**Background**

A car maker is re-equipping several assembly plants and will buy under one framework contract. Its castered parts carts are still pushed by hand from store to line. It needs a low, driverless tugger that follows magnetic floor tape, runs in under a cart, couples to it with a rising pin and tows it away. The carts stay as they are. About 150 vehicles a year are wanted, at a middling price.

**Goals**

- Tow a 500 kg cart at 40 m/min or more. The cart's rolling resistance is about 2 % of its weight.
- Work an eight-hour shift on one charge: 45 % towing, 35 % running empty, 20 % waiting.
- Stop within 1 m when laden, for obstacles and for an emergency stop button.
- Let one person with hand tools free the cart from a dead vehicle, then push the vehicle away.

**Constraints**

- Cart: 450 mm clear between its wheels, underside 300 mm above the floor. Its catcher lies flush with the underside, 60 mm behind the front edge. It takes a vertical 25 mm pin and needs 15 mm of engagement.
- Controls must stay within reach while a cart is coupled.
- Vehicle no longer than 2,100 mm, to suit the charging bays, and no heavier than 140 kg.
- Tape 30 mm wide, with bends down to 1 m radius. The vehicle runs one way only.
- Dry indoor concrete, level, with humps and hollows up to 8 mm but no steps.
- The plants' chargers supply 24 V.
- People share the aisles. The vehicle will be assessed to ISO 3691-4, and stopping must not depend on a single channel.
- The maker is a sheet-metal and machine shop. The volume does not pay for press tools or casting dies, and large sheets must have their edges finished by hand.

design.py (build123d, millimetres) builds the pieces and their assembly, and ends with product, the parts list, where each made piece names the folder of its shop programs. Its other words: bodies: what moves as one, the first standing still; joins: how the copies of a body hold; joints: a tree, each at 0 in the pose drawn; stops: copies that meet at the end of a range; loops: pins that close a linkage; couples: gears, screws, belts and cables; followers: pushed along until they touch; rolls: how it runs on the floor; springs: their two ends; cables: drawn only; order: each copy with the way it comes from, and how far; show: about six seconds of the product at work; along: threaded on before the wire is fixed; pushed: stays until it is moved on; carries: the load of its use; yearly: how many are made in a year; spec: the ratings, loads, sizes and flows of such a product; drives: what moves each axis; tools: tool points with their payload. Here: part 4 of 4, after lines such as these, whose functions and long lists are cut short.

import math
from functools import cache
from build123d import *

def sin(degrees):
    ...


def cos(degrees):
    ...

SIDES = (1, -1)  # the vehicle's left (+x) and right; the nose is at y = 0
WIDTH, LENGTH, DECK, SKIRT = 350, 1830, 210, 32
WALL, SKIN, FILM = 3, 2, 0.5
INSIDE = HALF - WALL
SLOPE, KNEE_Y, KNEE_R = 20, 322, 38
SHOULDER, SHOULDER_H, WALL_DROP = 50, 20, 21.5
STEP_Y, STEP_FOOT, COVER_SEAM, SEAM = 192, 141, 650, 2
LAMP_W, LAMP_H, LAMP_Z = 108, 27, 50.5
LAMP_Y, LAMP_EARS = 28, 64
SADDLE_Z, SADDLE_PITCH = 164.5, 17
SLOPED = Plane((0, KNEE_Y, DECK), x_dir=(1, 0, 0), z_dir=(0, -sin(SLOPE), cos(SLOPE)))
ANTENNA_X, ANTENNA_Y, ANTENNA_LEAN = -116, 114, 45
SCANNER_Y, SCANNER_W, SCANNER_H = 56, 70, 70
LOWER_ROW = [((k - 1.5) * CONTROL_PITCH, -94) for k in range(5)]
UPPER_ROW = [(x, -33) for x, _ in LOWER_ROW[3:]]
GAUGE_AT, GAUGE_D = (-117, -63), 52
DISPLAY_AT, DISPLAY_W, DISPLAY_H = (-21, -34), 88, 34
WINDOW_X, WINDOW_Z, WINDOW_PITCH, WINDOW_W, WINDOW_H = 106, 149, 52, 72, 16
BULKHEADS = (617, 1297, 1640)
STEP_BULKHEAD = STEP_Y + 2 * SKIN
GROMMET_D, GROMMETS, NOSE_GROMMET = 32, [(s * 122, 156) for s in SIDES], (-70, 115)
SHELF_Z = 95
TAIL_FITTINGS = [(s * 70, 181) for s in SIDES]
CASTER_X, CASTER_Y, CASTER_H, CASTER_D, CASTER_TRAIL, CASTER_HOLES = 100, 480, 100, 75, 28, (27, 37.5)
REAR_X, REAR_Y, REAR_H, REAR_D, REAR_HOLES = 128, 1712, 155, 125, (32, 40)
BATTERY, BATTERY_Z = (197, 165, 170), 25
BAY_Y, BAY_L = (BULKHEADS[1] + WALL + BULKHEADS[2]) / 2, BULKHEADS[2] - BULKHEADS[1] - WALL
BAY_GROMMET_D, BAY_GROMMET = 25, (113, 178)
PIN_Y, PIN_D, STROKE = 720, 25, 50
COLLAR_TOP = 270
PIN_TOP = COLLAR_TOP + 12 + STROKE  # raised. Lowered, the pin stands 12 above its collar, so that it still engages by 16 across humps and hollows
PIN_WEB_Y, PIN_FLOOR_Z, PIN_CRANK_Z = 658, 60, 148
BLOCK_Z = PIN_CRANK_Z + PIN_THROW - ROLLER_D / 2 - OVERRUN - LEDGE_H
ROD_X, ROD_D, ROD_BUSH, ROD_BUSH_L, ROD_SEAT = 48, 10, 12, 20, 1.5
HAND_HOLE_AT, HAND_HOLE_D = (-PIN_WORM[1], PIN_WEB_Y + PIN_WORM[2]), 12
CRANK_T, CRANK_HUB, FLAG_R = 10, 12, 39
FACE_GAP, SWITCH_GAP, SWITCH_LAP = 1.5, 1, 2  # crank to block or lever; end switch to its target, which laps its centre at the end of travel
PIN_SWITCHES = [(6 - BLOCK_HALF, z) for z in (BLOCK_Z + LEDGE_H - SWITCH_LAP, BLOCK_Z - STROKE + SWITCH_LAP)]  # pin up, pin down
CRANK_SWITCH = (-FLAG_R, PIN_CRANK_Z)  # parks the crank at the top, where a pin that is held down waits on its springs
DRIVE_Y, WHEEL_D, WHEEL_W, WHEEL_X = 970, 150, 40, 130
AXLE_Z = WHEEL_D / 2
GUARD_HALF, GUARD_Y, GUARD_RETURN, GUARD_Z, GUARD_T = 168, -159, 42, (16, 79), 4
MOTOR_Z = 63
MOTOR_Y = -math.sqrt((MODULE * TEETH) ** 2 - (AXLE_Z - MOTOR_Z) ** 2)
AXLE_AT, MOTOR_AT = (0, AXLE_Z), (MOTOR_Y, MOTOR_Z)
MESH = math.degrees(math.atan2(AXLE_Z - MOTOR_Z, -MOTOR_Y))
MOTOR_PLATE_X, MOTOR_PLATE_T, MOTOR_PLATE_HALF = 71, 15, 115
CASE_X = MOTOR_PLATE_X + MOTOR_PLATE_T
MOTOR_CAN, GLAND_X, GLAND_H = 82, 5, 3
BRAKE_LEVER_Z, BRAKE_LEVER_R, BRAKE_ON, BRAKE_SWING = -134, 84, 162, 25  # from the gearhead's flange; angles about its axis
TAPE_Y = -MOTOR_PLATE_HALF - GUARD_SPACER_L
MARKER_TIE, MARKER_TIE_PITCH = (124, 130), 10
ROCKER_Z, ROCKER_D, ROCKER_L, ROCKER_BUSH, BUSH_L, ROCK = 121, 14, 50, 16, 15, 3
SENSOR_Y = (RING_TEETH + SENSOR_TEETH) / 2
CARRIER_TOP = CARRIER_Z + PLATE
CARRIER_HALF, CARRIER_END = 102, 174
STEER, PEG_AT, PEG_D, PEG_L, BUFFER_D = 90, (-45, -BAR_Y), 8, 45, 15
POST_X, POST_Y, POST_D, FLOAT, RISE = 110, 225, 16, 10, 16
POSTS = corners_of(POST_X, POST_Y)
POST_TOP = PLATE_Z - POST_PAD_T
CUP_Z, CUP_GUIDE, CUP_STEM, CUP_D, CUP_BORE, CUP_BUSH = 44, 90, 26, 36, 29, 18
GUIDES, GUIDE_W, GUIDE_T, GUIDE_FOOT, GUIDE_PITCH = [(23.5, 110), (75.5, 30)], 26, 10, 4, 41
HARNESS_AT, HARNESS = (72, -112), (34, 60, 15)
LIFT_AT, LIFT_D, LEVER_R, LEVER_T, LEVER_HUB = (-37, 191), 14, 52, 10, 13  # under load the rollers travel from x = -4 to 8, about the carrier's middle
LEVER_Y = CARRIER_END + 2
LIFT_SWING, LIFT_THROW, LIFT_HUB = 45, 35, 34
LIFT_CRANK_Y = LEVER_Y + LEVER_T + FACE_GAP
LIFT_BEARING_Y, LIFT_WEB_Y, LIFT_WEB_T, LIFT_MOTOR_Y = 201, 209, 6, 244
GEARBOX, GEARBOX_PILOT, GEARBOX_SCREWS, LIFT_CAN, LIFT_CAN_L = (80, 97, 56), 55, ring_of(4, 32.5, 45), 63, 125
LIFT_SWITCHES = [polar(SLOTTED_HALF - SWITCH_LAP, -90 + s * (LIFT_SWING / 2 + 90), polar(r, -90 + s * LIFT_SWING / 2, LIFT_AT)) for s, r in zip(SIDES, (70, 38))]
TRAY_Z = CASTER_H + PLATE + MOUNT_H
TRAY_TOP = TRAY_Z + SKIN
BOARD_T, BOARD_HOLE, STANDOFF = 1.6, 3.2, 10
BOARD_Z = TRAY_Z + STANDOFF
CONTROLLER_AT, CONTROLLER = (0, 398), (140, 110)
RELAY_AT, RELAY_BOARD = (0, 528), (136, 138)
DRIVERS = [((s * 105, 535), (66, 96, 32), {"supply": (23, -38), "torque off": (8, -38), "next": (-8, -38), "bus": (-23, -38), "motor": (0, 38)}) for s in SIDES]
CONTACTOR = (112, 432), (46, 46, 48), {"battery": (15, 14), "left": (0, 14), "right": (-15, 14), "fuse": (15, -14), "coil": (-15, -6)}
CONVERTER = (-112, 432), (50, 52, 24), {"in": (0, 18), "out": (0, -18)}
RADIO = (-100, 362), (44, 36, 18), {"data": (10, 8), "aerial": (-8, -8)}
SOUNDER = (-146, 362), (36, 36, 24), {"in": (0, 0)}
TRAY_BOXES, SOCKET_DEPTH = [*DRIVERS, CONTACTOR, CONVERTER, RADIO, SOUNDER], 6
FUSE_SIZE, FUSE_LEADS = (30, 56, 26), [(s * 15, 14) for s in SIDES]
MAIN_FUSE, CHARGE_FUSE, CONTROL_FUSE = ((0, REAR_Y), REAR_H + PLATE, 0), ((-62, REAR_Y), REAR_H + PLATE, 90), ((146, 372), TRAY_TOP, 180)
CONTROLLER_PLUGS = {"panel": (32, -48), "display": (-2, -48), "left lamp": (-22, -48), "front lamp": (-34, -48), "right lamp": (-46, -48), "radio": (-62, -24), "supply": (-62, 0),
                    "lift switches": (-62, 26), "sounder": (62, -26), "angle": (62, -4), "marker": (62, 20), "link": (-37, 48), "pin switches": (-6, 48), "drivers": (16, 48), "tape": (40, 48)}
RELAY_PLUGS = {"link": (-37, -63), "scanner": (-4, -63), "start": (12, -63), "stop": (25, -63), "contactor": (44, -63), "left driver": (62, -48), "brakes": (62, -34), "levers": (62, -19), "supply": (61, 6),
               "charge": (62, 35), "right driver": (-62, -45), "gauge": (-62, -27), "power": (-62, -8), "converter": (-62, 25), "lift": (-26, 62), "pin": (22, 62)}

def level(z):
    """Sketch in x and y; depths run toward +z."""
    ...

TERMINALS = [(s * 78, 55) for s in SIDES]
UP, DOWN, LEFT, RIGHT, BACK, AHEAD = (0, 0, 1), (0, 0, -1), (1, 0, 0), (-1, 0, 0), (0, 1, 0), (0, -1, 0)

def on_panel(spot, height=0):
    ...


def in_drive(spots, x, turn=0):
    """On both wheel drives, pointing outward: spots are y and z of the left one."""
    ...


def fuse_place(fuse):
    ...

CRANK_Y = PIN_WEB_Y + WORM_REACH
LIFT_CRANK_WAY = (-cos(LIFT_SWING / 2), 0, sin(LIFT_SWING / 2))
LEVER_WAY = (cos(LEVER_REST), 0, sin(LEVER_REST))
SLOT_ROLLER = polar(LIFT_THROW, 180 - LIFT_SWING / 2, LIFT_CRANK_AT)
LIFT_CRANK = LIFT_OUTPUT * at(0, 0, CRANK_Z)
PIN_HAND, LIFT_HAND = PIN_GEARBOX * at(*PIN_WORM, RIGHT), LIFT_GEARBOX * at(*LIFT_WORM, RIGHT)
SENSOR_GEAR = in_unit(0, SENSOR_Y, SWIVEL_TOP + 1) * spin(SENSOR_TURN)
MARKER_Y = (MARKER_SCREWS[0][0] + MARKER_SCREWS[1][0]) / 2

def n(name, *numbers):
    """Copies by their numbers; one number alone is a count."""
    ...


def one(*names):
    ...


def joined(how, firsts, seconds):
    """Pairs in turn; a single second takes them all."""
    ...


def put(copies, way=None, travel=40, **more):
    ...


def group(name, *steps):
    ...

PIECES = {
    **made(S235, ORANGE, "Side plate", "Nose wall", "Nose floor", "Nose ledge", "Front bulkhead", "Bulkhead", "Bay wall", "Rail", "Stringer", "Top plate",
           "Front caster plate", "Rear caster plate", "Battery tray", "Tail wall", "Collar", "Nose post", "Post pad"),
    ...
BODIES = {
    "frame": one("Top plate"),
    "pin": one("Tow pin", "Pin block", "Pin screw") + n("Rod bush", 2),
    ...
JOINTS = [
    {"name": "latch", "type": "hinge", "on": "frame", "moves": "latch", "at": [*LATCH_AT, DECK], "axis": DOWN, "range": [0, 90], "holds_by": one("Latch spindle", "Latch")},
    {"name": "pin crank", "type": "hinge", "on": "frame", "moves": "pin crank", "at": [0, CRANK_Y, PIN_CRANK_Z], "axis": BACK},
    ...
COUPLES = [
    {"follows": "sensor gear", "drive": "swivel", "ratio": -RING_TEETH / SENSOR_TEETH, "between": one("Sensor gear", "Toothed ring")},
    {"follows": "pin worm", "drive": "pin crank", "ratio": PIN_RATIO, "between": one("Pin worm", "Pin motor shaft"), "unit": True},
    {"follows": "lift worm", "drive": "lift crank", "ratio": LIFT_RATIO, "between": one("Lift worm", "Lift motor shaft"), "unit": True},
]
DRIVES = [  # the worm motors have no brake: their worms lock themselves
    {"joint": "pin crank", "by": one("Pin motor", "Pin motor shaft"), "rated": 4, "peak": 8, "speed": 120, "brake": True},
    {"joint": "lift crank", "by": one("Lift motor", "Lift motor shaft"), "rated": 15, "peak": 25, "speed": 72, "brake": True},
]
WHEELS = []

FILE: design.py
for k, s, hand in ((1, 1, "left"), (2, -1, "right")):
    BODIES[f"{hand} wheel"] = [f"{name}-{k}" for name in ("Axle", "Wheel spacer", "Wheel key", "Wheel hub", "Tyre", "Wheel washer", "Wheel screw", "Spur gear", "Gear key")] + n("Bearing inner ring", k, k + 2)
    BODIES[f"{hand} motor"] = [f"Drive shaft-{k}", f"Motor gear-{k}", f"End washer-{k + 4}", f"End screw-{k + 4}"]
    BODIES[f"{hand} brake lever"] = [f"Brake lever-{k}"]
    BODIES.update({f"{hand} caster": [f"Caster fork-{k}"], f"{hand} caster wheel": [f"Caster wheel-{k}"], f"{hand} rear wheel": [f"Rear wheel-{k}"]})
    JOINTS += [{"name": f"{hand} {name}", "type": "hinge", "on": on, "moves": f"{hand} {name}", "at": place, "axis": axis} for name, on, place, axis in (
        ("wheel", "drive unit", [s * CASE_X, DRIVE_Y, AXLE_Z], LEFT),
        ("motor", "drive unit", [s * MOTOR_PLATE_X, DRIVE_Y + s * MOTOR_Y, MOTOR_Z], LEFT),
        ("caster", "frame", [s * CASTER_X, CASTER_Y, CASTER_H - 10], UP),
        ("caster wheel", f"{hand} caster", [s * CASTER_X, CASTER_Y + CASTER_TRAIL, CASTER_D / 2], LEFT),
        ("rear wheel", "frame", [s * REAR_X, REAR_Y, REAR_D / 2], LEFT))]
    JOINTS.append({"name": f"{hand} brake lever", "type": "hinge", "on": "drive unit", "moves": f"{hand} brake lever", "at": [s * (MOTOR_PLATE_X + BRAKE_LEVER_Z + 2), DRIVE_Y + s * MOTOR_Y, MOTOR_Z],
                   "axis": (-s, 0, 0), "range": [0, BRAKE_SWING], "holds_by": [f"Brake lever-{k}", f"Drive motor-{k}"]})
    COUPLES.append({"follows": f"{hand} motor", "drive": f"{hand} wheel", "ratio": -1, "between": [f"Motor gear-{k}", f"Spur gear-{k}"]})
    # 0.32 N m x 30 x 0.8 at 100 rpm is 47 m/min, and 200 N of pull from both wheels
    DRIVES.append({"joint": f"{hand} wheel", "by": [f"Drive motor-{k}", f"Drive shaft-{k}"], "rated": 7.6, "peak": 12.1, "speed": 600, "brake": True})
    WHEELS += [[f"{hand} wheel", f"Tyre-{k}"], [f"{hand} caster wheel", f"Caster wheel-{k}"], [f"{hand} rear wheel", f"Rear wheel-{k}"]]

CROSS_WALLS = one("Bulkhead") + n("Bay wall", 2)
CROSS_MEMBERS = CROSS_WALLS + one("Front bulkhead", "Nose ledge", "Nose floor", "Nose wall", "Front caster plate", "Rear caster plate", "Tail wall")
JOINS = [
    # Every screw of the pin, lift and drive units goes in with thread locker, which is not listed as a join
    # MIG stitch welds; the nose wall's butt seams are ground flush
    *[[member, plate, "weld"] for member in CROSS_MEMBERS for plate in n("Side plate", 2)],
    *[[member, rail, "weld"] for member in CROSS_WALLS + one("Top plate", "Tail wall") for rail in n("Rail", 2)],
    *joined("weld", n("Stringer", 4) * 2, n("Rail", 2) * 2 + n("Side plate", 2) * 2),
    *[[stringer, wall, "weld"] for stringer in n("Stringer", 3, 4) for wall in n("Bay wall", 2)],
    *joined("weld", CROSS_WALLS[:2] + n("Post pad", 4), one("Top plate")),
    *joined("weld", n("Bay wall", 2), one("Battery tray")),
    *joined("weld", one("Nose wall", "Front bulkhead"), one("Nose floor")),
    *joined("weld", n("Spring cup", 4), one("Carrier")),
    *joined("weld", one("Nose rim") + n("Nose post", 2), one("Nose deck")),
    *joined("snap", n("Grommet", 3), one("Front bulkhead", "Bulkhead", "Bulkhead")),
    *joined("snap", n("Bay grommet", 2), n("Bay wall", 2)),
    *joined("crimp", n("Strap nut", 2), n("Rail", 2)),
    *[pair for name, count, sheet in (("Nose standoff", 3, "Nose ledge"), ("Step nut", 4, "Front bulkhead"), ("Lid nut", 2, "Tail wall"), ("Shelf nut", 2, "Nose shelf"))
      for pair in joined("press", n(name, count), one(sheet))],
    *joined("glue", n("Bay liner", 2), n("Bay wall", 2)),
    *joined("glue", n("Panel band", 2) + n("Cover band", 2), one("Cover")),
    *joined("glue", n("Deck band", 2), one("Deck lid")),
    *joined("glue", n("Tail band", 2), one("Battery lid")),
    *joined("glue", one("Nose band", "Battery pad"), one("Nose rim", "Battery strap")),
    *joined("press", one("Wiper", "Pin bush"), one("Collar")),
    *joined("press", n("Collar nut", 4), one("Pin bracket")),
    *joined("press", n("Rod bush", 2), one("Pin block")),
    *joined("press", n("Pin buffer", 2), n("Guide rod", 2)),
    *joined("press", n("Lever pin", 2), one("Lift shaft")),
    *joined("press", ["Crank pin-1", "Bearing inner ring-5"], one("Crank shaft")),
    *joined("press", n("Post bush", 8), n("Spring cup", 4) * 2),
    *joined("press", n("Rocker bush", 2), n("Cross bar", 2)),
    *joined("press", n("Rocker pin", 2) + n("Rocker stop", 2) + one("Swivel liner"), one("Swivel block")),
    *joined("press", one("Swivel peg") + n("Cross bar dowel", 4), n("Cross bar", 2, 1, 2, 2, 1)),
    *joined("press", n("Buffer pin", 2) + n("Guard dowel", 4), one("Carrier")),
    *joined("press", n("Swivel buffer", 2), n("Buffer pin", 2)),
    *joined("press", n("Case dowel", 4), n("Motor plate", 1, 1, 2, 2)),
    *joined("press", n("Bearing outer ring", 3, 4), n("Gear case", 2)),
    *joined("press", n("Bearing inner ring", 2), n("Axle", 2)),  # the outer bearings' rings slide on, and the wheel screws clamp them
    *joined("overmould", n("Tyre", 2), n("Wheel hub", 2)),  # the rim is phosphated and primed first; the peak torque shears the bond by 0.01 MPa
    *joined("press", n("Standoff", 8) + n("Tray nut", 14), one("Electronics tray")),
]

NORMAL = tuple(SLOPED.z_dir)
UNDER = tuple(-SLOPED.z_dir)


def way_of(place, axis=UP):
    """A direction of a placed piece, in the vehicle."""
    return tuple((place * Location(axis)).position - place.position)


def wheel_drive(k, s):
    out, inward, both = (s, 0, 0), (-s, 0, 0), lambda name, count: n(name, *range(count * (k - 1) + 1, count * k + 1))
    keyed = way_of(in_drive([AXLE_AT], 0, MESH)[k - 1], LEFT)
    return [
        group(f"axle {k}", put(f"Axle-{k}"), put([f"Bearing inner ring-{k}", f"Bearing outer ring-{k}"], inward, 20), put(f"Gear key-{k}", keyed, 10), put(f"Spur gear-{k}", out, 55)),
        group(f"case {k}", put(f"Gear case-{k}"), put([f"Bearing inner ring-{k + 2}", f"Bearing outer ring-{k + 2}"], inward)),
        group(f"wheel {k}", put(f"Wheel hub-{k}"), put(f"Tyre-{k}", in_place="poured")),  # it is injected round the hub
        group(f"drive {k}", put(f"Motor plate-{k}"), put(both("Case dowel", 2), out, 20), put([f"Drive motor-{k}", f"Drive shaft-{k}", f"Brake lever-{k}", f"Brake switch-{k}"], inward), put(both("Drive motor screw", 4), out),
              put(f"Motor gear-{k}", out, 25), put(f"End washer-{k + 4}", out, 15), put(f"End screw-{k + 4}", out, 25), put(f"@axle {k}", out)),
    ], [
        put(f"@drive {k}", out, 180), put(both("Cross bar screw", 2), out), put(f"Tie screw-{k}", out), put(f"@case {k}", out, 60), put(both("Case screw", 5), out),
        put(f"Wheel spacer-{k}", out, 30), put(f"Wheel key-{k}", keyed, 10), put(f"@wheel {k}", out), put(f"Wheel washer-{k}", out, 20), put(f"Wheel screw-{k}", out),
    ]


LEFT_DRIVE, RIGHT_DRIVE = wheel_drive(1, 1), wheel_drive(2, -1)
OPERATORS = [one("Power bezel", "Power button"), one("Start bezel", "Start button"), one("Stop bezel", "Stop button"),
             *[[f"{kind} bezel-{k}", f"{kind} {cap}-{k}"] for kind, cap in (("Selector", "knob"), ("Route", "button")) for k in (1, 2)]]


def bands(name, top):
    return [put(f"{name}-{k}", tuple(top.x_dir * s * sin(SHOULDER) + top.z_dir * cos(SHOULDER)), 20) for k, s in zip((1, 2), SIDES)]


ORDER = [
    # Welded frame
    group("tail wall", put("Tail wall-1"), put(n("Lid nut", 2), DOWN, 10)),
    group("front bulkhead", put("Front bulkhead-1"), put(n("Step nut", 4), BACK, 10)),
    group("ledge", put("Nose ledge-1"), put(n("Nose standoff", 3), UNDER, 30)),
    put("Top plate-1"), put(n("Post pad", 4), DOWN, 10), put(n("Rail", 2), DOWN), put(CROSS_WALLS, DOWN), put(n("Stringer", 4), DOWN, 160), put("Battery tray-1", DOWN), put("@tail wall", BACK, 50),
    put("Side plate-1", LEFT), put("Side plate-2", RIGHT), put(one("Front caster plate", "Rear caster plate"), DOWN, 140),
    put("@front bulkhead", UP, 140), put("Nose floor-1", AHEAD, 80), put("Nose wall-1", AHEAD, 140), put("@ledge", UP),
    # The post pads are faced now, and then the frame is coated
    put(n("Strap nut", 2), UP, 15), put(n("Bay grommet", 2), AHEAD, 15), put("Bay liner-1", BACK, 15), put("Bay liner-2", AHEAD, 15),
    put("Grommet-1", BACK, 15), put(n("Grommet", 2, 3), AHEAD, 15), put(n("Cable saddle", 2), DOWN, 160), put(n("Saddle screw", 1, 2), LEFT), put(n("Saddle screw", 3, 4), RIGHT),
    *[put([f"{name}-{k}" for name in names], DOWN, 100) for k in (1, 2) for names in (("Caster plate", "Caster fork", "Caster wheel"), ("Rear fork", "Rear wheel"))],
    put(n("Caster screw", 8) + n("Rear fork screw", 8), DOWN, 170),
    # Pin unit
    group("pin crank", put("Pin crank-1"), put("Crank roller-1", BACK, 20), put("Crank nut-1", AHEAD, 10)),
    group("pin block", put("Pin block-1"), put(n("Rod bush", 2), UP)),
    group("pin unit", put("Pin bracket-1"), put(n("Collar nut", 4), DOWN, 10), put(one("Pin motor", "Pin motor shaft", "Pin worm"), AHEAD), put(n("Pin motor screw", 4), BACK, 20),
          put("@pin crank", BACK, 20), put("Crank set screw-1", DOWN, 15), put(n("Pin switch", 2) + one("Crank switch"), AHEAD), put(n("Pin switch nut", 3), AHEAD),
          put("@pin block", BACK, 90), put(n("Pin spring", 2) + n("Pin buffer", 2), BACK, 60), put(n("Guide rod", 2), UP, 150), put(n("Rod screw", 2), DOWN, 20), put("Tow pin-1", UP, 50), put("Pin screw-1", DOWN, 135)),
    group("collar", put("Collar-1"), put("Pin bush-1", DOWN, 65), put("Wiper-1", UP, 10)),
    put("@pin unit", DOWN, 312), put("@collar", UP, 142), put(n("Collar screw", 4), UP),
    # Lift
    group("lift lever", put("Lift lever-1"), put("Lift roller-1", BACK, 20), put("Lever nut-1", AHEAD, 10)),
    group("slotted lever", put("Slotted lever-1"), put("Lift roller-2", AHEAD, 20), put("Lever nut-2", BACK, 10)),
    group("lift shaft", put("Lift shaft-1"), put("@lift lever", AHEAD), put("@slotted lever", BACK), put(n("Lever pin", 2), LEVER_WAY, 30),
          put("Pillow-1", BACK), put("Pillow-2", AHEAD)),
    group("lift crank", put("Crank shaft-1"), put(["Bearing inner ring-5", "Bearing outer ring-5"], BACK, 110), put("Crank-1", AHEAD, 15), put("Crank pin-1", way_of(LIFT_CRANK, BACK), 36),
          put("Crank roller-2", AHEAD, 20), put("Crank nut-2", BACK, 10), put("Crank key-1", LIFT_CRANK_WAY, 10)),
    group("lift drive", put("Lift bracket-1"), put(n("Lift switch", 2), BACK), put(n("Lift switch nut", 2), BACK), put("Crank housing-1", BACK, 25),
          put(one("Lift motor", "Lift motor shaft", "Lift worm"), BACK, 60), put(n("Lift motor screw", 4), AHEAD, 50), put("@lift crank", AHEAD, 125), put("End washer-7", BACK, 10), put("End screw-7", BACK, 20)),
    put("@lift shaft", DOWN, 180), put(n("Pillow screw", 4), DOWN),
    # Drive unit
    *LEFT_DRIVE[0], *RIGHT_DRIVE[0],
    group("rear bar", put("Cross bar-1"), put("Rocker bush-1", AHEAD, 20), put("Cross bar dowel-1", LEFT, 12), put("Cross bar dowel-4", RIGHT, 12)),
    group("front bar", put("Cross bar-2"), put("Rocker bush-2", BACK, 20), put("Cross bar dowel-2", LEFT, 12), put("Cross bar dowel-3", RIGHT, 12), put("Swivel peg-1", UP, 25)),
    group("sensor guard", put("Sensor guard-1"), put("Tape sensor-1", BACK, 60), put(n("Tape sensor screw", 2), AHEAD, 20)),
    group("guard", put("Guard-1"), put("Marker reader-1", BACK, 60), put(n("Marker screw", 2), LEFT, 20)),
    group("carrier", put("Carrier-1"), put(n("Spring cup", 4), UP, 125), put(n("Post bush", 4), DOWN, 20), put(n("Post bush", 5, 6, 7, 8), UP, 65),
          put(one("Slewing outer ring", "Slewing inner ring"), DOWN), put(n("Outer ring screw", 8), DOWN),
          put(n("Cable guide", 2) + one("Harness plug"), UP, 20), put(n("Guide screw", 4) + n("Harness screw", 2), UP, 20),
          put(n("Buffer pin", 2) + n("Guard dowel", 4), DOWN, 15), put(n("Swivel buffer", 2), DOWN, 20), put(one("Angle sensor", "Sensor shaft"), UP), put("Sensor nut-1", DOWN, 25), put("Sensor gear-1", DOWN, 20), put("Sensor set screw-1", way_of(SENSOR_GEAR, LEFT), 8)),
    group("swivel block", put("Swivel block-1"), put(one("Rocker pin", "Rocker stop"), BACK), put(["Rocker pin-2", "Rocker stop-2"], AHEAD), put("Thrust shim-1", BACK, 25), put("Thrust shim-2", AHEAD, 25),
          put("Swivel liner-1", UP, 45), put("Toothed ring-1", UP)),
    group("drive unit", put("@carrier"), put("@swivel block", DOWN, 70), put(n("Inner ring screw", 8), DOWN, 50), put("@rear bar", BACK, 25), put("@front bar", AHEAD, 25),
          LEFT_DRIVE[1][0], put("Tie rod-1", RIGHT, 30), *LEFT_DRIVE[1][1:], *RIGHT_DRIVE[1], put(n("Guard spacer", 4), AHEAD, 15), put("@sensor guard", path=[[0, -5, 0], [0, 0, -80]]), put(n("Guard screw", 4), AHEAD, 20),
          put("@guard", DOWN, 160), put("Right guard-1", DOWN, 160), put(n("Guard leg screw", 4), DOWN, 170), put(n("Drive spring", 4), UP, 70)),
    # It is raised 16 off centre, past the slotted lever. The posts go up through it, and their screws are tightened with them standing in their bushes
    put("@drive unit", path=[[0, 0, -40], [-16, 0, 0], [0, 0, -160]]), put(n("Post", 4), DOWN, 180), put(n("Post screw", 4), UP), put(n("End washer", 4), DOWN, 25), put(n("End screw", 4), DOWN, 25),
    put("@lift drive", path=[[0, 12, 0], [0, 0, -180]]), put(n("Lift bracket screw", 4), UP, 20),
    # Nose, electrics and batteries
    group("shelf", put("Nose shelf-1"), put(n("Shelf nut", 2), AHEAD, 10), put("Scanner-1", UP, 20), put(n("Scanner screw", 2), DOWN, 20),
          put("Antenna socket-1", DOWN, 15), put("Antenna nut-1", UP, 15)),
    put("Front lamp-1", UP, 80), put(n("Front lamp screw", 2), UP, 15), put("@shelf", path=[[0, -62, 0], [0, 0, 120]]), put(n("Shelf screw", 2), BACK, 15),
    put(n("Turn lamp", 2), AHEAD, 8), put(n("Turn lamp screw", 4), AHEAD, 15),
    group("tray", put("Electronics tray-1"), put(n("Standoff", 8) + n("Tray nut", 14), DOWN, 15), put(one("Controller board", "Relay board", "Contactor", "Converter", "Radio", "Sounder", "Control fuse holder") + n("Motor driver", 2), UP),
          put(n("Board screw", 8) + n("Unit screw", 14), UP, 15)),
    put(n("Tray mount", 4), UP, 15), put("@tray", UP, 100), put(n("Tray screw", 4), UP, 15),
    put(one("Fuse holder", "Charge fuse holder"), UP, 60), put(n("Fuse holder screw", 4), UP, 15), put(one("Main switch", "Charge socket"), BACK), put(n("Tail nut", 2), AHEAD, 36),
    group("strap", put("Battery strap-1"), put("Battery pad-1", DOWN, 10)),
    put("Battery-1", UP, 200), put("Battery-2", UP, 200), put("@strap", UP), put(n("Strap screw", 2), UP, 15),
    # Covers
    group("cover", put("Cover-1"), *[put(pair, NORMAL, 25) for pair in OPERATORS], put(n("Contact block", 7), UNDER, 25), put("Battery gauge-1", NORMAL), put("Gauge ring-1", UNDER),
          put("Display-1", UNDER, 15), put(n("Display screw", 4), NORMAL, 15), put(one("Latch", "Latch spindle"), UP, 20), put("Latch nut-1", DOWN, 20), put("Tongue nut-1", DOWN, 20),
          put("Latch tongue-1", DOWN, 15), put("Tongue nut-2", DOWN, 15), *bands("Panel band", SLOPED), *bands("Cover band", level(DECK))),
    group("nose lid", put("Nose deck-1"), put(one("Nose rim") + n("Nose post", 2), UNDER), put("Nose band-1", NORMAL)),
    put("@nose lid", (0, -sin(SLOPE / 2), cos(SLOPE / 2)), 130), put(n("Nose screw", 3), NORMAL), put(n("Nose post screw", 2), DOWN, 20), put("Antenna-1", UP, 80),
    put(one("Deck lid", "Battery lid"), UP, 140), put(n("Lid screw", 8), UP, 15), *bands("Deck band", level(DECK)), *bands("Tail band", level(DECK)),
    put("@cover", path=[[0, -18, 0], [0, 0, 15], [0, 45, 40], [0, 0, 100]]), put("Latch keeper-1", DOWN, 180),
]


def cable(d, finish, *way):
    """A cable by the corners of its way, each rounded. A body's name holds for the corners after it."""
    body, corners = "frame", []
    for item in way:
        if isinstance(item, str):
            body = item
        else:
            corners.append((body, Vector(item)))
    through = []
    for k, ((first, a), (second, b)) in enumerate(zip(corners, corners[1:])):
        along, cut = (b - a).normalized(), min(4 * d, (b - a).length * (0.9 if k in (0, len(corners) - 2) else 0.45))
        through += [[first, list(a + along * (cut if k else 0)), list(along)], [second, list(b - along * (cut if k < len(corners) - 2 else 0)), list(along)]]
    return {"d": d, "finish": finish, "through": through}


def rising(x, y, z, high):
    return [(x, y, z), (x, y, high)]


def plug(name, high, dx=0, relay=False):
    """Down from that height into a board's plug."""
    (x, y), (u, v) = (RELAY_AT, RELAY_PLUGS[name]) if relay else (CONTROLLER_AT, CONTROLLER_PLUGS[name])
    return rising(x + u + dx, y + v, BOARD_Z + BOARD_T, high)[::-1]


def socket(box, name, high):
    """Up from a box's socket to that height."""
    (x, y), size, sockets = box
    return rising(x + sockets[name][0], y + sockets[name][1], TRAY_TOP + size[2] - SOCKET_DEPTH, high)


def from_fuse(fuse, k, reach):
    """Out of one of a fuse holder's terminals."""
    return [(fuse_place(fuse) * Location((FUSE_SIZE[0] / 2 + out, *FUSE_LEADS[k]))).position for out in (-SOCKET_DEPTH, reach)]


def from_panel(spot, depth, lane, high):
    """Hangs in a loop ahead of the tray, so that the cover can be lifted 150 and unplugged."""
    end, turn = on_panel(spot, -depth).position, on_panel(spot, -depth - 16).position
    return [end, turn, (turn.X, turn.Y, 75), *rising(lane, 312, 75, high)]


def through_grommet(s, dx, dz, ahead=592):
    x, z = GROMMETS[SIDES.index(s)]
    return [(x + dx, BULKHEADS[0] + 35, z + dz), (x + dx, ahead, z + dz)]


def from_nose(dx, dz):
    x, z = NOSE_GROMMET[0] + dx, NOSE_GROMMET[1] + dz
    return [(x, 135, z - 4), (x, STEP_Y + 35, z), (x, 300, TRAY_Z + 22)]


def over_carrier(x, y, lane, high):
    """Up through the swivel's liner, and round the loop on the carrier into the harness plug."""
    back, turn, z = GUIDES[0][0] + GUIDES[1][0] - lane, DRIVE_Y + CARRIER_END - lane, CARRIER_TOP + 4
    return ["carrier", (x, DRIVE_Y + y, high), (lane, DRIVE_Y + 58, z), (lane, turn, z), (back, turn, z), (back, DRIVE_Y + HARNESS_AT[1] + HARNESS[1] / 2, z)]


def from_harness(dx, dz, lane, z):
    """Forward past the pin unit; this stretch follows the rise."""
    x, y = HARNESS_AT[0] + dx, DRIVE_Y + HARNESS_AT[1] - HARNESS[1] / 2
    return ["carrier", (x, y, CARRIER_TOP + dz), (x, y - 30, CARRIER_TOP + dz), "frame", (lane, PIN_Y - 20, z)]


def from_lift(x, z):
    """Along the right side plate and through its saddle."""
    return [(x, DRIVE_Y + 250, z + 20), (x, DRIVE_Y - 160, z + 20), (x, PIN_Y + 30, z), (x, PIN_Y - 25, z)]


RED, BLACK, GREY = "red rubber", "black rubber", "grey plastic"
POLE_X, POLE_Z = TERMINALS[0][0], BATTERY_Z + BATTERY[2] - 5
POLE_Y = [BAY_Y + s * (BATTERY[1] / 2 - TERMINALS[0][1]) for s in (-1, 1)]
SWITCH_X, TAIL_Z = TAIL_FITTINGS[0]
BAY_X, BAY_Z = BAY_GROMMET
LANE = INSIDE - 5.5
# Rails: 24 V from the two batteries in series, 30 A fuse, two-pole main switch; single leads of 6 mm2, then a twin 4 mm2 cable to the contactor's input.
#   24 V drive rail: contactor, 50 A -> both motor drivers, 12 A peak each -> harness plug -> motor, Hall sensors and brake in one cable each.
#   24 V control rail: contactor's input -> 7.5 A fuse -> supply relay on the relay board, whose fuses feed the converter (2 A), stop channel A with both brakes (2 A, 0.3 A each),
#     stop channel B with contactor coil, scanner and gauge (2 A), the pin motor (2 A; it takes 1.2) and the lift motor (3 A; it takes 2.5).
#     The power button pulls the supply relay in and the controller holds it. It lets go at the next press, after an hour without a job, or at 21.5 V; then nothing draws current.
#   12 V, 2 A: converter -> controller -> lamps, sounder, tape sensor, marker reader, five end switches.
#   5 V, 0.3 A: the controller's regulator -> processor, display, radio, angle sensor, buttons.
#   Charging: socket -> 15 A fuse -> battery side of the main switch. The charger's plug grounds the third pole, which opens both stop channels.
# Stop circuit: two channels from the stop button, the brake levers' switches and the scanner to the wheels. A cuts one torque-off input of each driver and the brakes' feed;
#   B cuts the other input and the brake relay's coil. So either one alone sets the brakes at once. The stop button or a raised lever also drops the contactor and both worm motors,
#   and the start button resets them only if both relays and the contactor have dropped. The controller chooses the scanner's area: docking, running, towing or curve.
#   At an obstacle or a station the drivers stay alive and the brakes hold. The controller closes the brake relay only once both drivers report torque.
# Without power: take the cover off and wind the pin down, 75 turns, which frees the cart. Roll that away, wind the wheels up through the right arch, 50 turns, and push the vehicle on its casters.
CABLES = [
    # Batteries, fuses, main switch and charge socket
    cable(6, BLACK, (-POLE_X, POLE_Y[0], POLE_Z), (-POLE_X, POLE_Y[1], POLE_Z)),
    cable(6, RED, (POLE_X, POLE_Y[1], POLE_Z), (BAY_X - 4, POLE_Y[1], POLE_Z), (BAY_X - 4, 1580, BAY_Z + 3), (BAY_X - 4, 1675, BAY_Z + 3), *from_fuse(MAIN_FUSE, 1, 45)[::-1]),
    cable(6, RED, *from_fuse(MAIN_FUSE, 0, 49), (SWITCH_X - 6, LENGTH - 34, TAIL_Z - 4)),
    cable(6, BLACK, (POLE_X, POLE_Y[0], POLE_Z), (BAY_X + 6, POLE_Y[0], POLE_Z), (BAY_X + 3, 1580, BAY_Z + 4), (BAY_X + 3, 1685, BAY_Z + 4), (SWITCH_X + 6, REAR_Y + 25, TAIL_Z - 4), (SWITCH_X + 6, LENGTH - 34, TAIL_Z - 4)),
    cable(6, GREY, (-SWITCH_X - 4, LENGTH - 28, TAIL_Z - 2), *from_fuse(CHARGE_FUSE, 0, 30)[::-1]),
    cable(6, GREY, *from_fuse(CHARGE_FUSE, 1, 38), (SWITCH_X - 5, LENGTH - 65, TAIL_Z + 5), (SWITCH_X - 5, LENGTH - 34, TAIL_Z + 5)),
    cable(8, RED, (SWITCH_X + 4, LENGTH - 34, TAIL_Z + 5), (SWITCH_X + 4, LENGTH - 70, TAIL_Z + 5), (BAY_X + 10, REAR_Y + 10, TAIL_Z), (BAY_X, 1675, BAY_Z - 5), (BAY_X, 1272, BAY_Z - 5),
          (LANE - 2, 1245, 168), (LANE - 2, 1195, 187), (LANE - 2, DRIVE_Y - 160, 187), (LANE, PIN_Y + 30, SADDLE_Z), (LANE, PIN_Y - 25, SADDLE_Z), *through_grommet(1, 8, 0), (150, 540, 196), *socket(CONTACTOR, "battery", 198)[::-1]),
    cable(3, GREY, (-SWITCH_X + 4, LENGTH - 28, TAIL_Z + 5), (-SWITCH_X + 4, LENGTH - 52, TAIL_Z + 14), (BAY_X + 20, LENGTH - 75, TAIL_Z + 14), (BAY_X + 6, 1670, BAY_Z - 2), (BAY_X + 6, 1278, BAY_Z - 2),
          (LANE - 7, 1262, 170), (LANE - 7, 1215, 194), (LANE - 7, DRIVE_Y - 160, 194), (LANE - 6, PIN_Y + 30, SADDLE_Z), (LANE - 6, PIN_Y - 25, SADDLE_Z), *through_grommet(1, 4, -7, 604), (100, 590, 168), *plug("charge", 172, relay=True)),
    # Drives
    *[cable(6, RED, *socket(CONTACTOR, hand, 194), *socket(driver, "supply", 194)[::-1]) for driver, hand in zip(DRIVERS, ("left", "right"))],
    *[cable(4, RED, *socket(driver, "torque off", 180), *plug(f"{hand} driver", 180, relay=True)) for driver, hand in zip(DRIVERS, ("left", "right"))],
    cable(4, GREY, *socket(DRIVERS[0], "bus", 176), *plug("drivers", 176)),
    cable(4, GREY, *socket(DRIVERS[0], "next", 170), *socket(DRIVERS[1], "next", 170)[::-1]),
    cable(7, BLACK, *from_harness(4, 9, 72, 191), *through_grommet(1, -2, 7, 600), (145, 510, 166), (85, 510, 190), *socket(DRIVERS[0], "motor", 190)[::-1]),
    cable(7, BLACK, *from_harness(12, 9, 80, 191), *through_grommet(1, -3, -1, 604), (70, 585, 178), *socket(DRIVERS[1], "motor", 182)[::-1]),
    cable(4, RED, *from_harness(-2, 11, 86, 193), *through_grommet(1, -5, -8, 604), (90, 590, 176), *plug("brakes", 180, relay=True)),
    cable(4, RED, *from_harness(-13, 4, 76, 180), *through_grommet(1, 0, -10, 606), (84, 585, 172), *plug("levers", 174, relay=True)),
    cable(4, GREY, *from_harness(-7, 11, 72, 183), *through_grommet(1, -9, 3, 600), (70, 560, 186), *plug("tape", 186)),
    cable(4, GREY, *from_harness(-4, 6, 76, 184), *through_grommet(1, 5, 9, 600), (80, 550, 190), *plug("marker", 190)),
    cable(3, GREY, *from_harness(-11, 8, 81, 185), *through_grommet(1, 9, 6, 600), (86, 540, 193), *plug("angle", 193)),
    # In the drive unit. Nothing clamps a cable between its gland and the harness plug, 520 or more away, so full lock twists it by under 180 degrees a metre
    *[cable(7, BLACK, "drive unit", (-s * GLAND_X, DRIVE_Y + s * (MOTOR_Y + MOTOR_CAN / 2 + GLAND_H), MOTOR_Z), (-s * GLAND_X, DRIVE_Y + s * 4, MOTOR_Z), *over_carrier(-s * GLAND_X, s * 4, lane, 176))
      for s, lane in zip(SIDES, (15, 22.5))],
    cable(4, GREY, "drive unit", (-45, DRIVE_Y + TAPE_Y + 16, 50), (-45, DRIVE_Y + TAPE_Y + 16, 102), (-45, DRIVE_Y - 10, 102), (-10, DRIVE_Y - 10, 88), *over_carrier(-10, -10, 28.5, 180)),
    # On the carrier. The marker reader's cable is tied to the back of its guard's leg, clear of the wheel's swing
    cable(4, GREY, "carrier", *rising(150, DRIVE_Y + MARKER_Y, 64, 84), *rising(MARKER_TIE[0], DRIVE_Y + GUARD_Y + GUARD_T + 2.5, 110, CARRIER_TOP + 11),
          (MARKER_TIE[0], DRIVE_Y - 55, CARRIER_TOP + 11), (82, DRIVE_Y - 55, CARRIER_TOP + 11), (82, DRIVE_Y + HARNESS_AT[1] + HARNESS[1] / 2, CARRIER_TOP + 11)),
    cable(3, GREY, "carrier", (11, DRIVE_Y + SENSOR_Y, CARRIER_TOP + 10), (47, DRIVE_Y + SENSOR_Y, CARRIER_TOP + 10), (47, DRIVE_Y - 30, CARRIER_TOP + 10), (60, DRIVE_Y - 55, CARRIER_TOP + 10),
          (60, DRIVE_Y + HARNESS_AT[1] + HARNESS[1] / 2, CARRIER_TOP + 10)),
    # Pin and lift
    cable(5, BLACK, (HAND_HOLE_AT[0] + 17.5, HAND_HOLE_AT[1], 62), (60, HAND_HOLE_AT[1], 62), (60, HAND_HOLE_AT[1], 146), (60, 606, 146), (40, 596, 168), *plug("pin", 168, relay=True)),
    *[cable(3, GREY, (x, CRANK_Y - 42, z), (x, 610 + k * 2, z), (x + 4 * k, 608, 174 + 3 * k), *plug("pin switches", 174 + 3 * k, 4 * k - 4)) for k, (x, z) in enumerate(PIN_SWITCHES)],
    cable(3, GREY, (CRANK_SWITCH[0], CRANK_Y - CRANK_T - SWITCH_GAP - 42, PIN_CRANK_Z), (CRANK_SWITCH[0], 608, PIN_CRANK_Z), (CRANK_SWITCH[0], 606, 180), *plug("pin switches", 180, 4)),
    cable(5, BLACK, *rising(110, LIFT_HAND.position.Y, LIFT_HAND.position.Z + LIFT_CAN / 2, 150), (60, DRIVE_Y + 305, 160), (2 - LANE, DRIVE_Y + 305, 165), *from_lift(2 - LANE, SADDLE_Z),
          *through_grommet(-1, 3, 5, 600), (-80, 590, 174), *plug("lift", 174, relay=True)),
    *[cable(3, GREY, (x, DRIVE_Y + LIFT_CRANK_Y + 42, z), (x, DRIVE_Y + LIFT_MOTOR_Y - 4, z), (x, DRIVE_Y + LIFT_MOTOR_Y - 2, z + 18), (x, DRIVE_Y + 275 + 5 * k, z + 18), (-3 - LANE, DRIVE_Y + 280, 160), *from_lift(-3 - LANE, SADDLE_Z + 4 * k - 2),
            *through_grommet(-1, -5, 4 + 4 * k, 600), (-90, 540, 186 + 3 * k), *plug("lift switches", 186 + 3 * k, 3 * k - 1.5)) for k, (x, z) in enumerate(LIFT_SWITCHES)],
    # On the tray
    cable(6, RED, *socket(CONTACTOR, "fuse", 194), from_fuse(CONTROL_FUSE, 1, 25)[1] + (0, 0, 55), *from_fuse(CONTROL_FUSE, 1, 25)[::-1]),
    cable(5, RED, *from_fuse(CONTROL_FUSE, 0, 35), (84, 360, 186), *plug("supply", 190, relay=True)),
    cable(5, BLACK, *socket(CONTACTOR, "coil", 188), *plug("contactor", 188, relay=True)),
    cable(4, RED, *socket(CONVERTER, "in", 166), *plug("converter", 166, relay=True)),
    cable(4, RED, *socket(CONVERTER, "out", 164), *plug("supply", 164)),
    cable(5, GREY, *plug("link", 164)[::-1], *plug("link", 164, relay=True)),
    cable(3, GREY, *socket(RADIO, "data", 160), *plug("radio", 160)),
    cable(3, BLACK, *socket(SOUNDER, "in", 170), *plug("sounder", 170)),
    # Panel
    *[cable(3, GREY, *from_panel(spot, 42, CONTROLLER_PLUGS["panel"][0] + 3.2 * k - 8, 165), *plug("panel", 165, 3.2 * k - 8)) for k, spot in enumerate(LOWER_ROW[:4] + UPPER_ROW)],
    cable(3, RED, *from_panel((LOWER_ROW[0][0] + 6, LOWER_ROW[0][1]), 42, -68, 176), *plug("power", 176, relay=True)),
    cable(3, RED, *from_panel((LOWER_ROW[1][0] + 6, LOWER_ROW[1][1]), 42, 12, 176), *plug("start", 176, relay=True)),
    cable(4, RED, *from_panel(LOWER_ROW[4], 42, 48, 180), *plug("stop", 180, relay=True)),
    cable(3, GREY, *from_panel(GAUGE_AT, 36, -80, 172), *plug("gauge", 172, relay=True)),
    cable(4, GREY, *from_panel(DISPLAY_AT, 18, -56, 166), *plug("display", 166)),
    # Nose
    cable(5, BLACK, (-10, SCANNER_Y + 25, SHELF_Z + 12), (-10, 110, SHELF_Z + 12), *from_nose(5, -2), (-50, 345, 178), *plug("scanner", 178, relay=True)),
    cable(4, BLACK, (-45, LAMP_Y + 12, LAMP_Z), (-55, 75, LAMP_Z), (-60, 75, 108), *from_nose(-2, -5), (-36, 325, 164), *plug("front lamp", 164)),
    cable(3, BLACK, (ANTENNA_X, ANTENNA_Y, SHELF_Z - WALL - 9), (ANTENNA_X, ANTENNA_Y, 64), (-90, 85, 68), (-82, 85, 110), *from_nose(-6, 1), (-100, 330, 160), *socket(RADIO, "aerial", 160)[::-1]),

    *[cable(3, BLACK, (s * WINDOW_X, STEP_BULKHEAD, WINDOW_Z), (s * WINDOW_X, STEP_BULKHEAD + 14, WINDOW_Z), (s * 96, STEP_Y + 35, 112), (s * 50, 290, 118), (s * 10 - 30, 322, 150), *plug(f"{hand} lamp", 168))
      for s, hand in zip(SIDES, ("left", "right"))],
]

product = {
    "name": "Tunnelling tugger AGV",
    "yearly": 150,
    "pieces": PIECES,
    "bodies": BODIES,
    "joins": JOINS,
    "joints": JOINTS,
    "stops": [
        {"joint": "suspension", "at": -FLOAT, "between": one("Spring cup", "End washer")},
        {"joint": "latch", "at": 0, "between": one("Latch tongue", "Latch keeper")},
        {"joint": "suspension", "at": RISE, "between": one("Spring cup", "Post pad")},
        {"joint": "tow pin", "at": 0, "between": one("Pin block", "Pin buffer")},
        *[{"joint": "swivel", "at": s * STEER, "between": ["Swivel peg-1", f"Swivel buffer-{k}"]} for k, s in zip((1, 2), SIDES)],
        *[{"joint": "rocker", "at": s * ROCK, "between": one("Rocker stop", "Cross bar")} for s in SIDES],
    ],
    "loops": [{"type": "slot", "between": ["lift shaft", "lift crank"], "at": [SLOT_ROLLER[0], DRIVE_Y + LEVER_Y + LEVER_T / 2, SLOT_ROLLER[1]], "axis": BACK, "along": [sin(LIFT_SWING / 2), 0, cos(LIFT_SWING / 2)]}],
    "couples": COUPLES,
    "followers": [
        {"joint": "tow pin", "between": one("Pin block", "Crank roller"), "toward": 1},
        {"joint": "suspension", "between": one("Carrier", "Lift roller"), "pushed": True},  # the rollers only raise it; the springs lower it until the wheels meet the floor
    ],
    "springs": [
        *[{"copy": f"Pin spring-{k}", "from": ["frame", [s * ROD_X, PIN_Y, PIN_FLOOR_Z]], "to": ["pin", [s * ROD_X, PIN_Y, BLOCK_Z]]} for k, s in zip((1, 2), SIDES)],
        *[{"copy": f"Drive spring-{k}", "from": ["carrier", [x, DRIVE_Y + y, CUP_Z + CUP_GUIDE]], "to": ["frame", [x, DRIVE_Y + y, POST_TOP]]} for k, (x, y) in enumerate(POSTS, 1)],
    ],
    "drives": DRIVES,
    "rolls": {"along": AHEAD, "wheels": WHEELS},
    # The rated 500 kg stand on the cart's own wheels: the pin takes their pull, under "carries", and no weight
    "tools": [{"on": "Tow pin-1", "at": [0, PIN_Y, COLLAR_TOP + STROKE / 2], "payload_kg": 0}],
    "carries": [{"on": ["Tow pin-1"], "newtons": 324, "way": BACK}],
    "cables": CABLES,
    "order": ORDER,
    "show": [
        {"move": {"pin crank": 180}, "seconds": 0.8},  # pin down
        {"move": {"roll": 300}, "seconds": 1},  # under the cart
        {"move": {"pin crank": 360}, "seconds": 0.8},  # pin up, into its catcher
        {"move": {"roll": 800}, "seconds": 1.2},  # towing
        {"move": {"swivel": 60}, "seconds": 0.8},  # steering
        {"move": {"swivel": -30}, "seconds": 0.9},
        {"move": {"swivel": 0}, "seconds": 0.4},
        {"move": {"lift crank": 180 + LIFT_SWING}, "seconds": 0.9},  # wheels off the floor, to be pushed by hand
    ],
    # 110 W is a shift's mean: 45 % towing at 180 W, 35 % running empty at 70 W, 20 % waiting at 20 W. At that rate the batteries last 10 h, so 8 h use 80 %
    "spec": {"size": [WIDTH, None, PIN_TOP], "grams": 116000, "volts": 24, "watts": 110, "run_hours": 8},
}
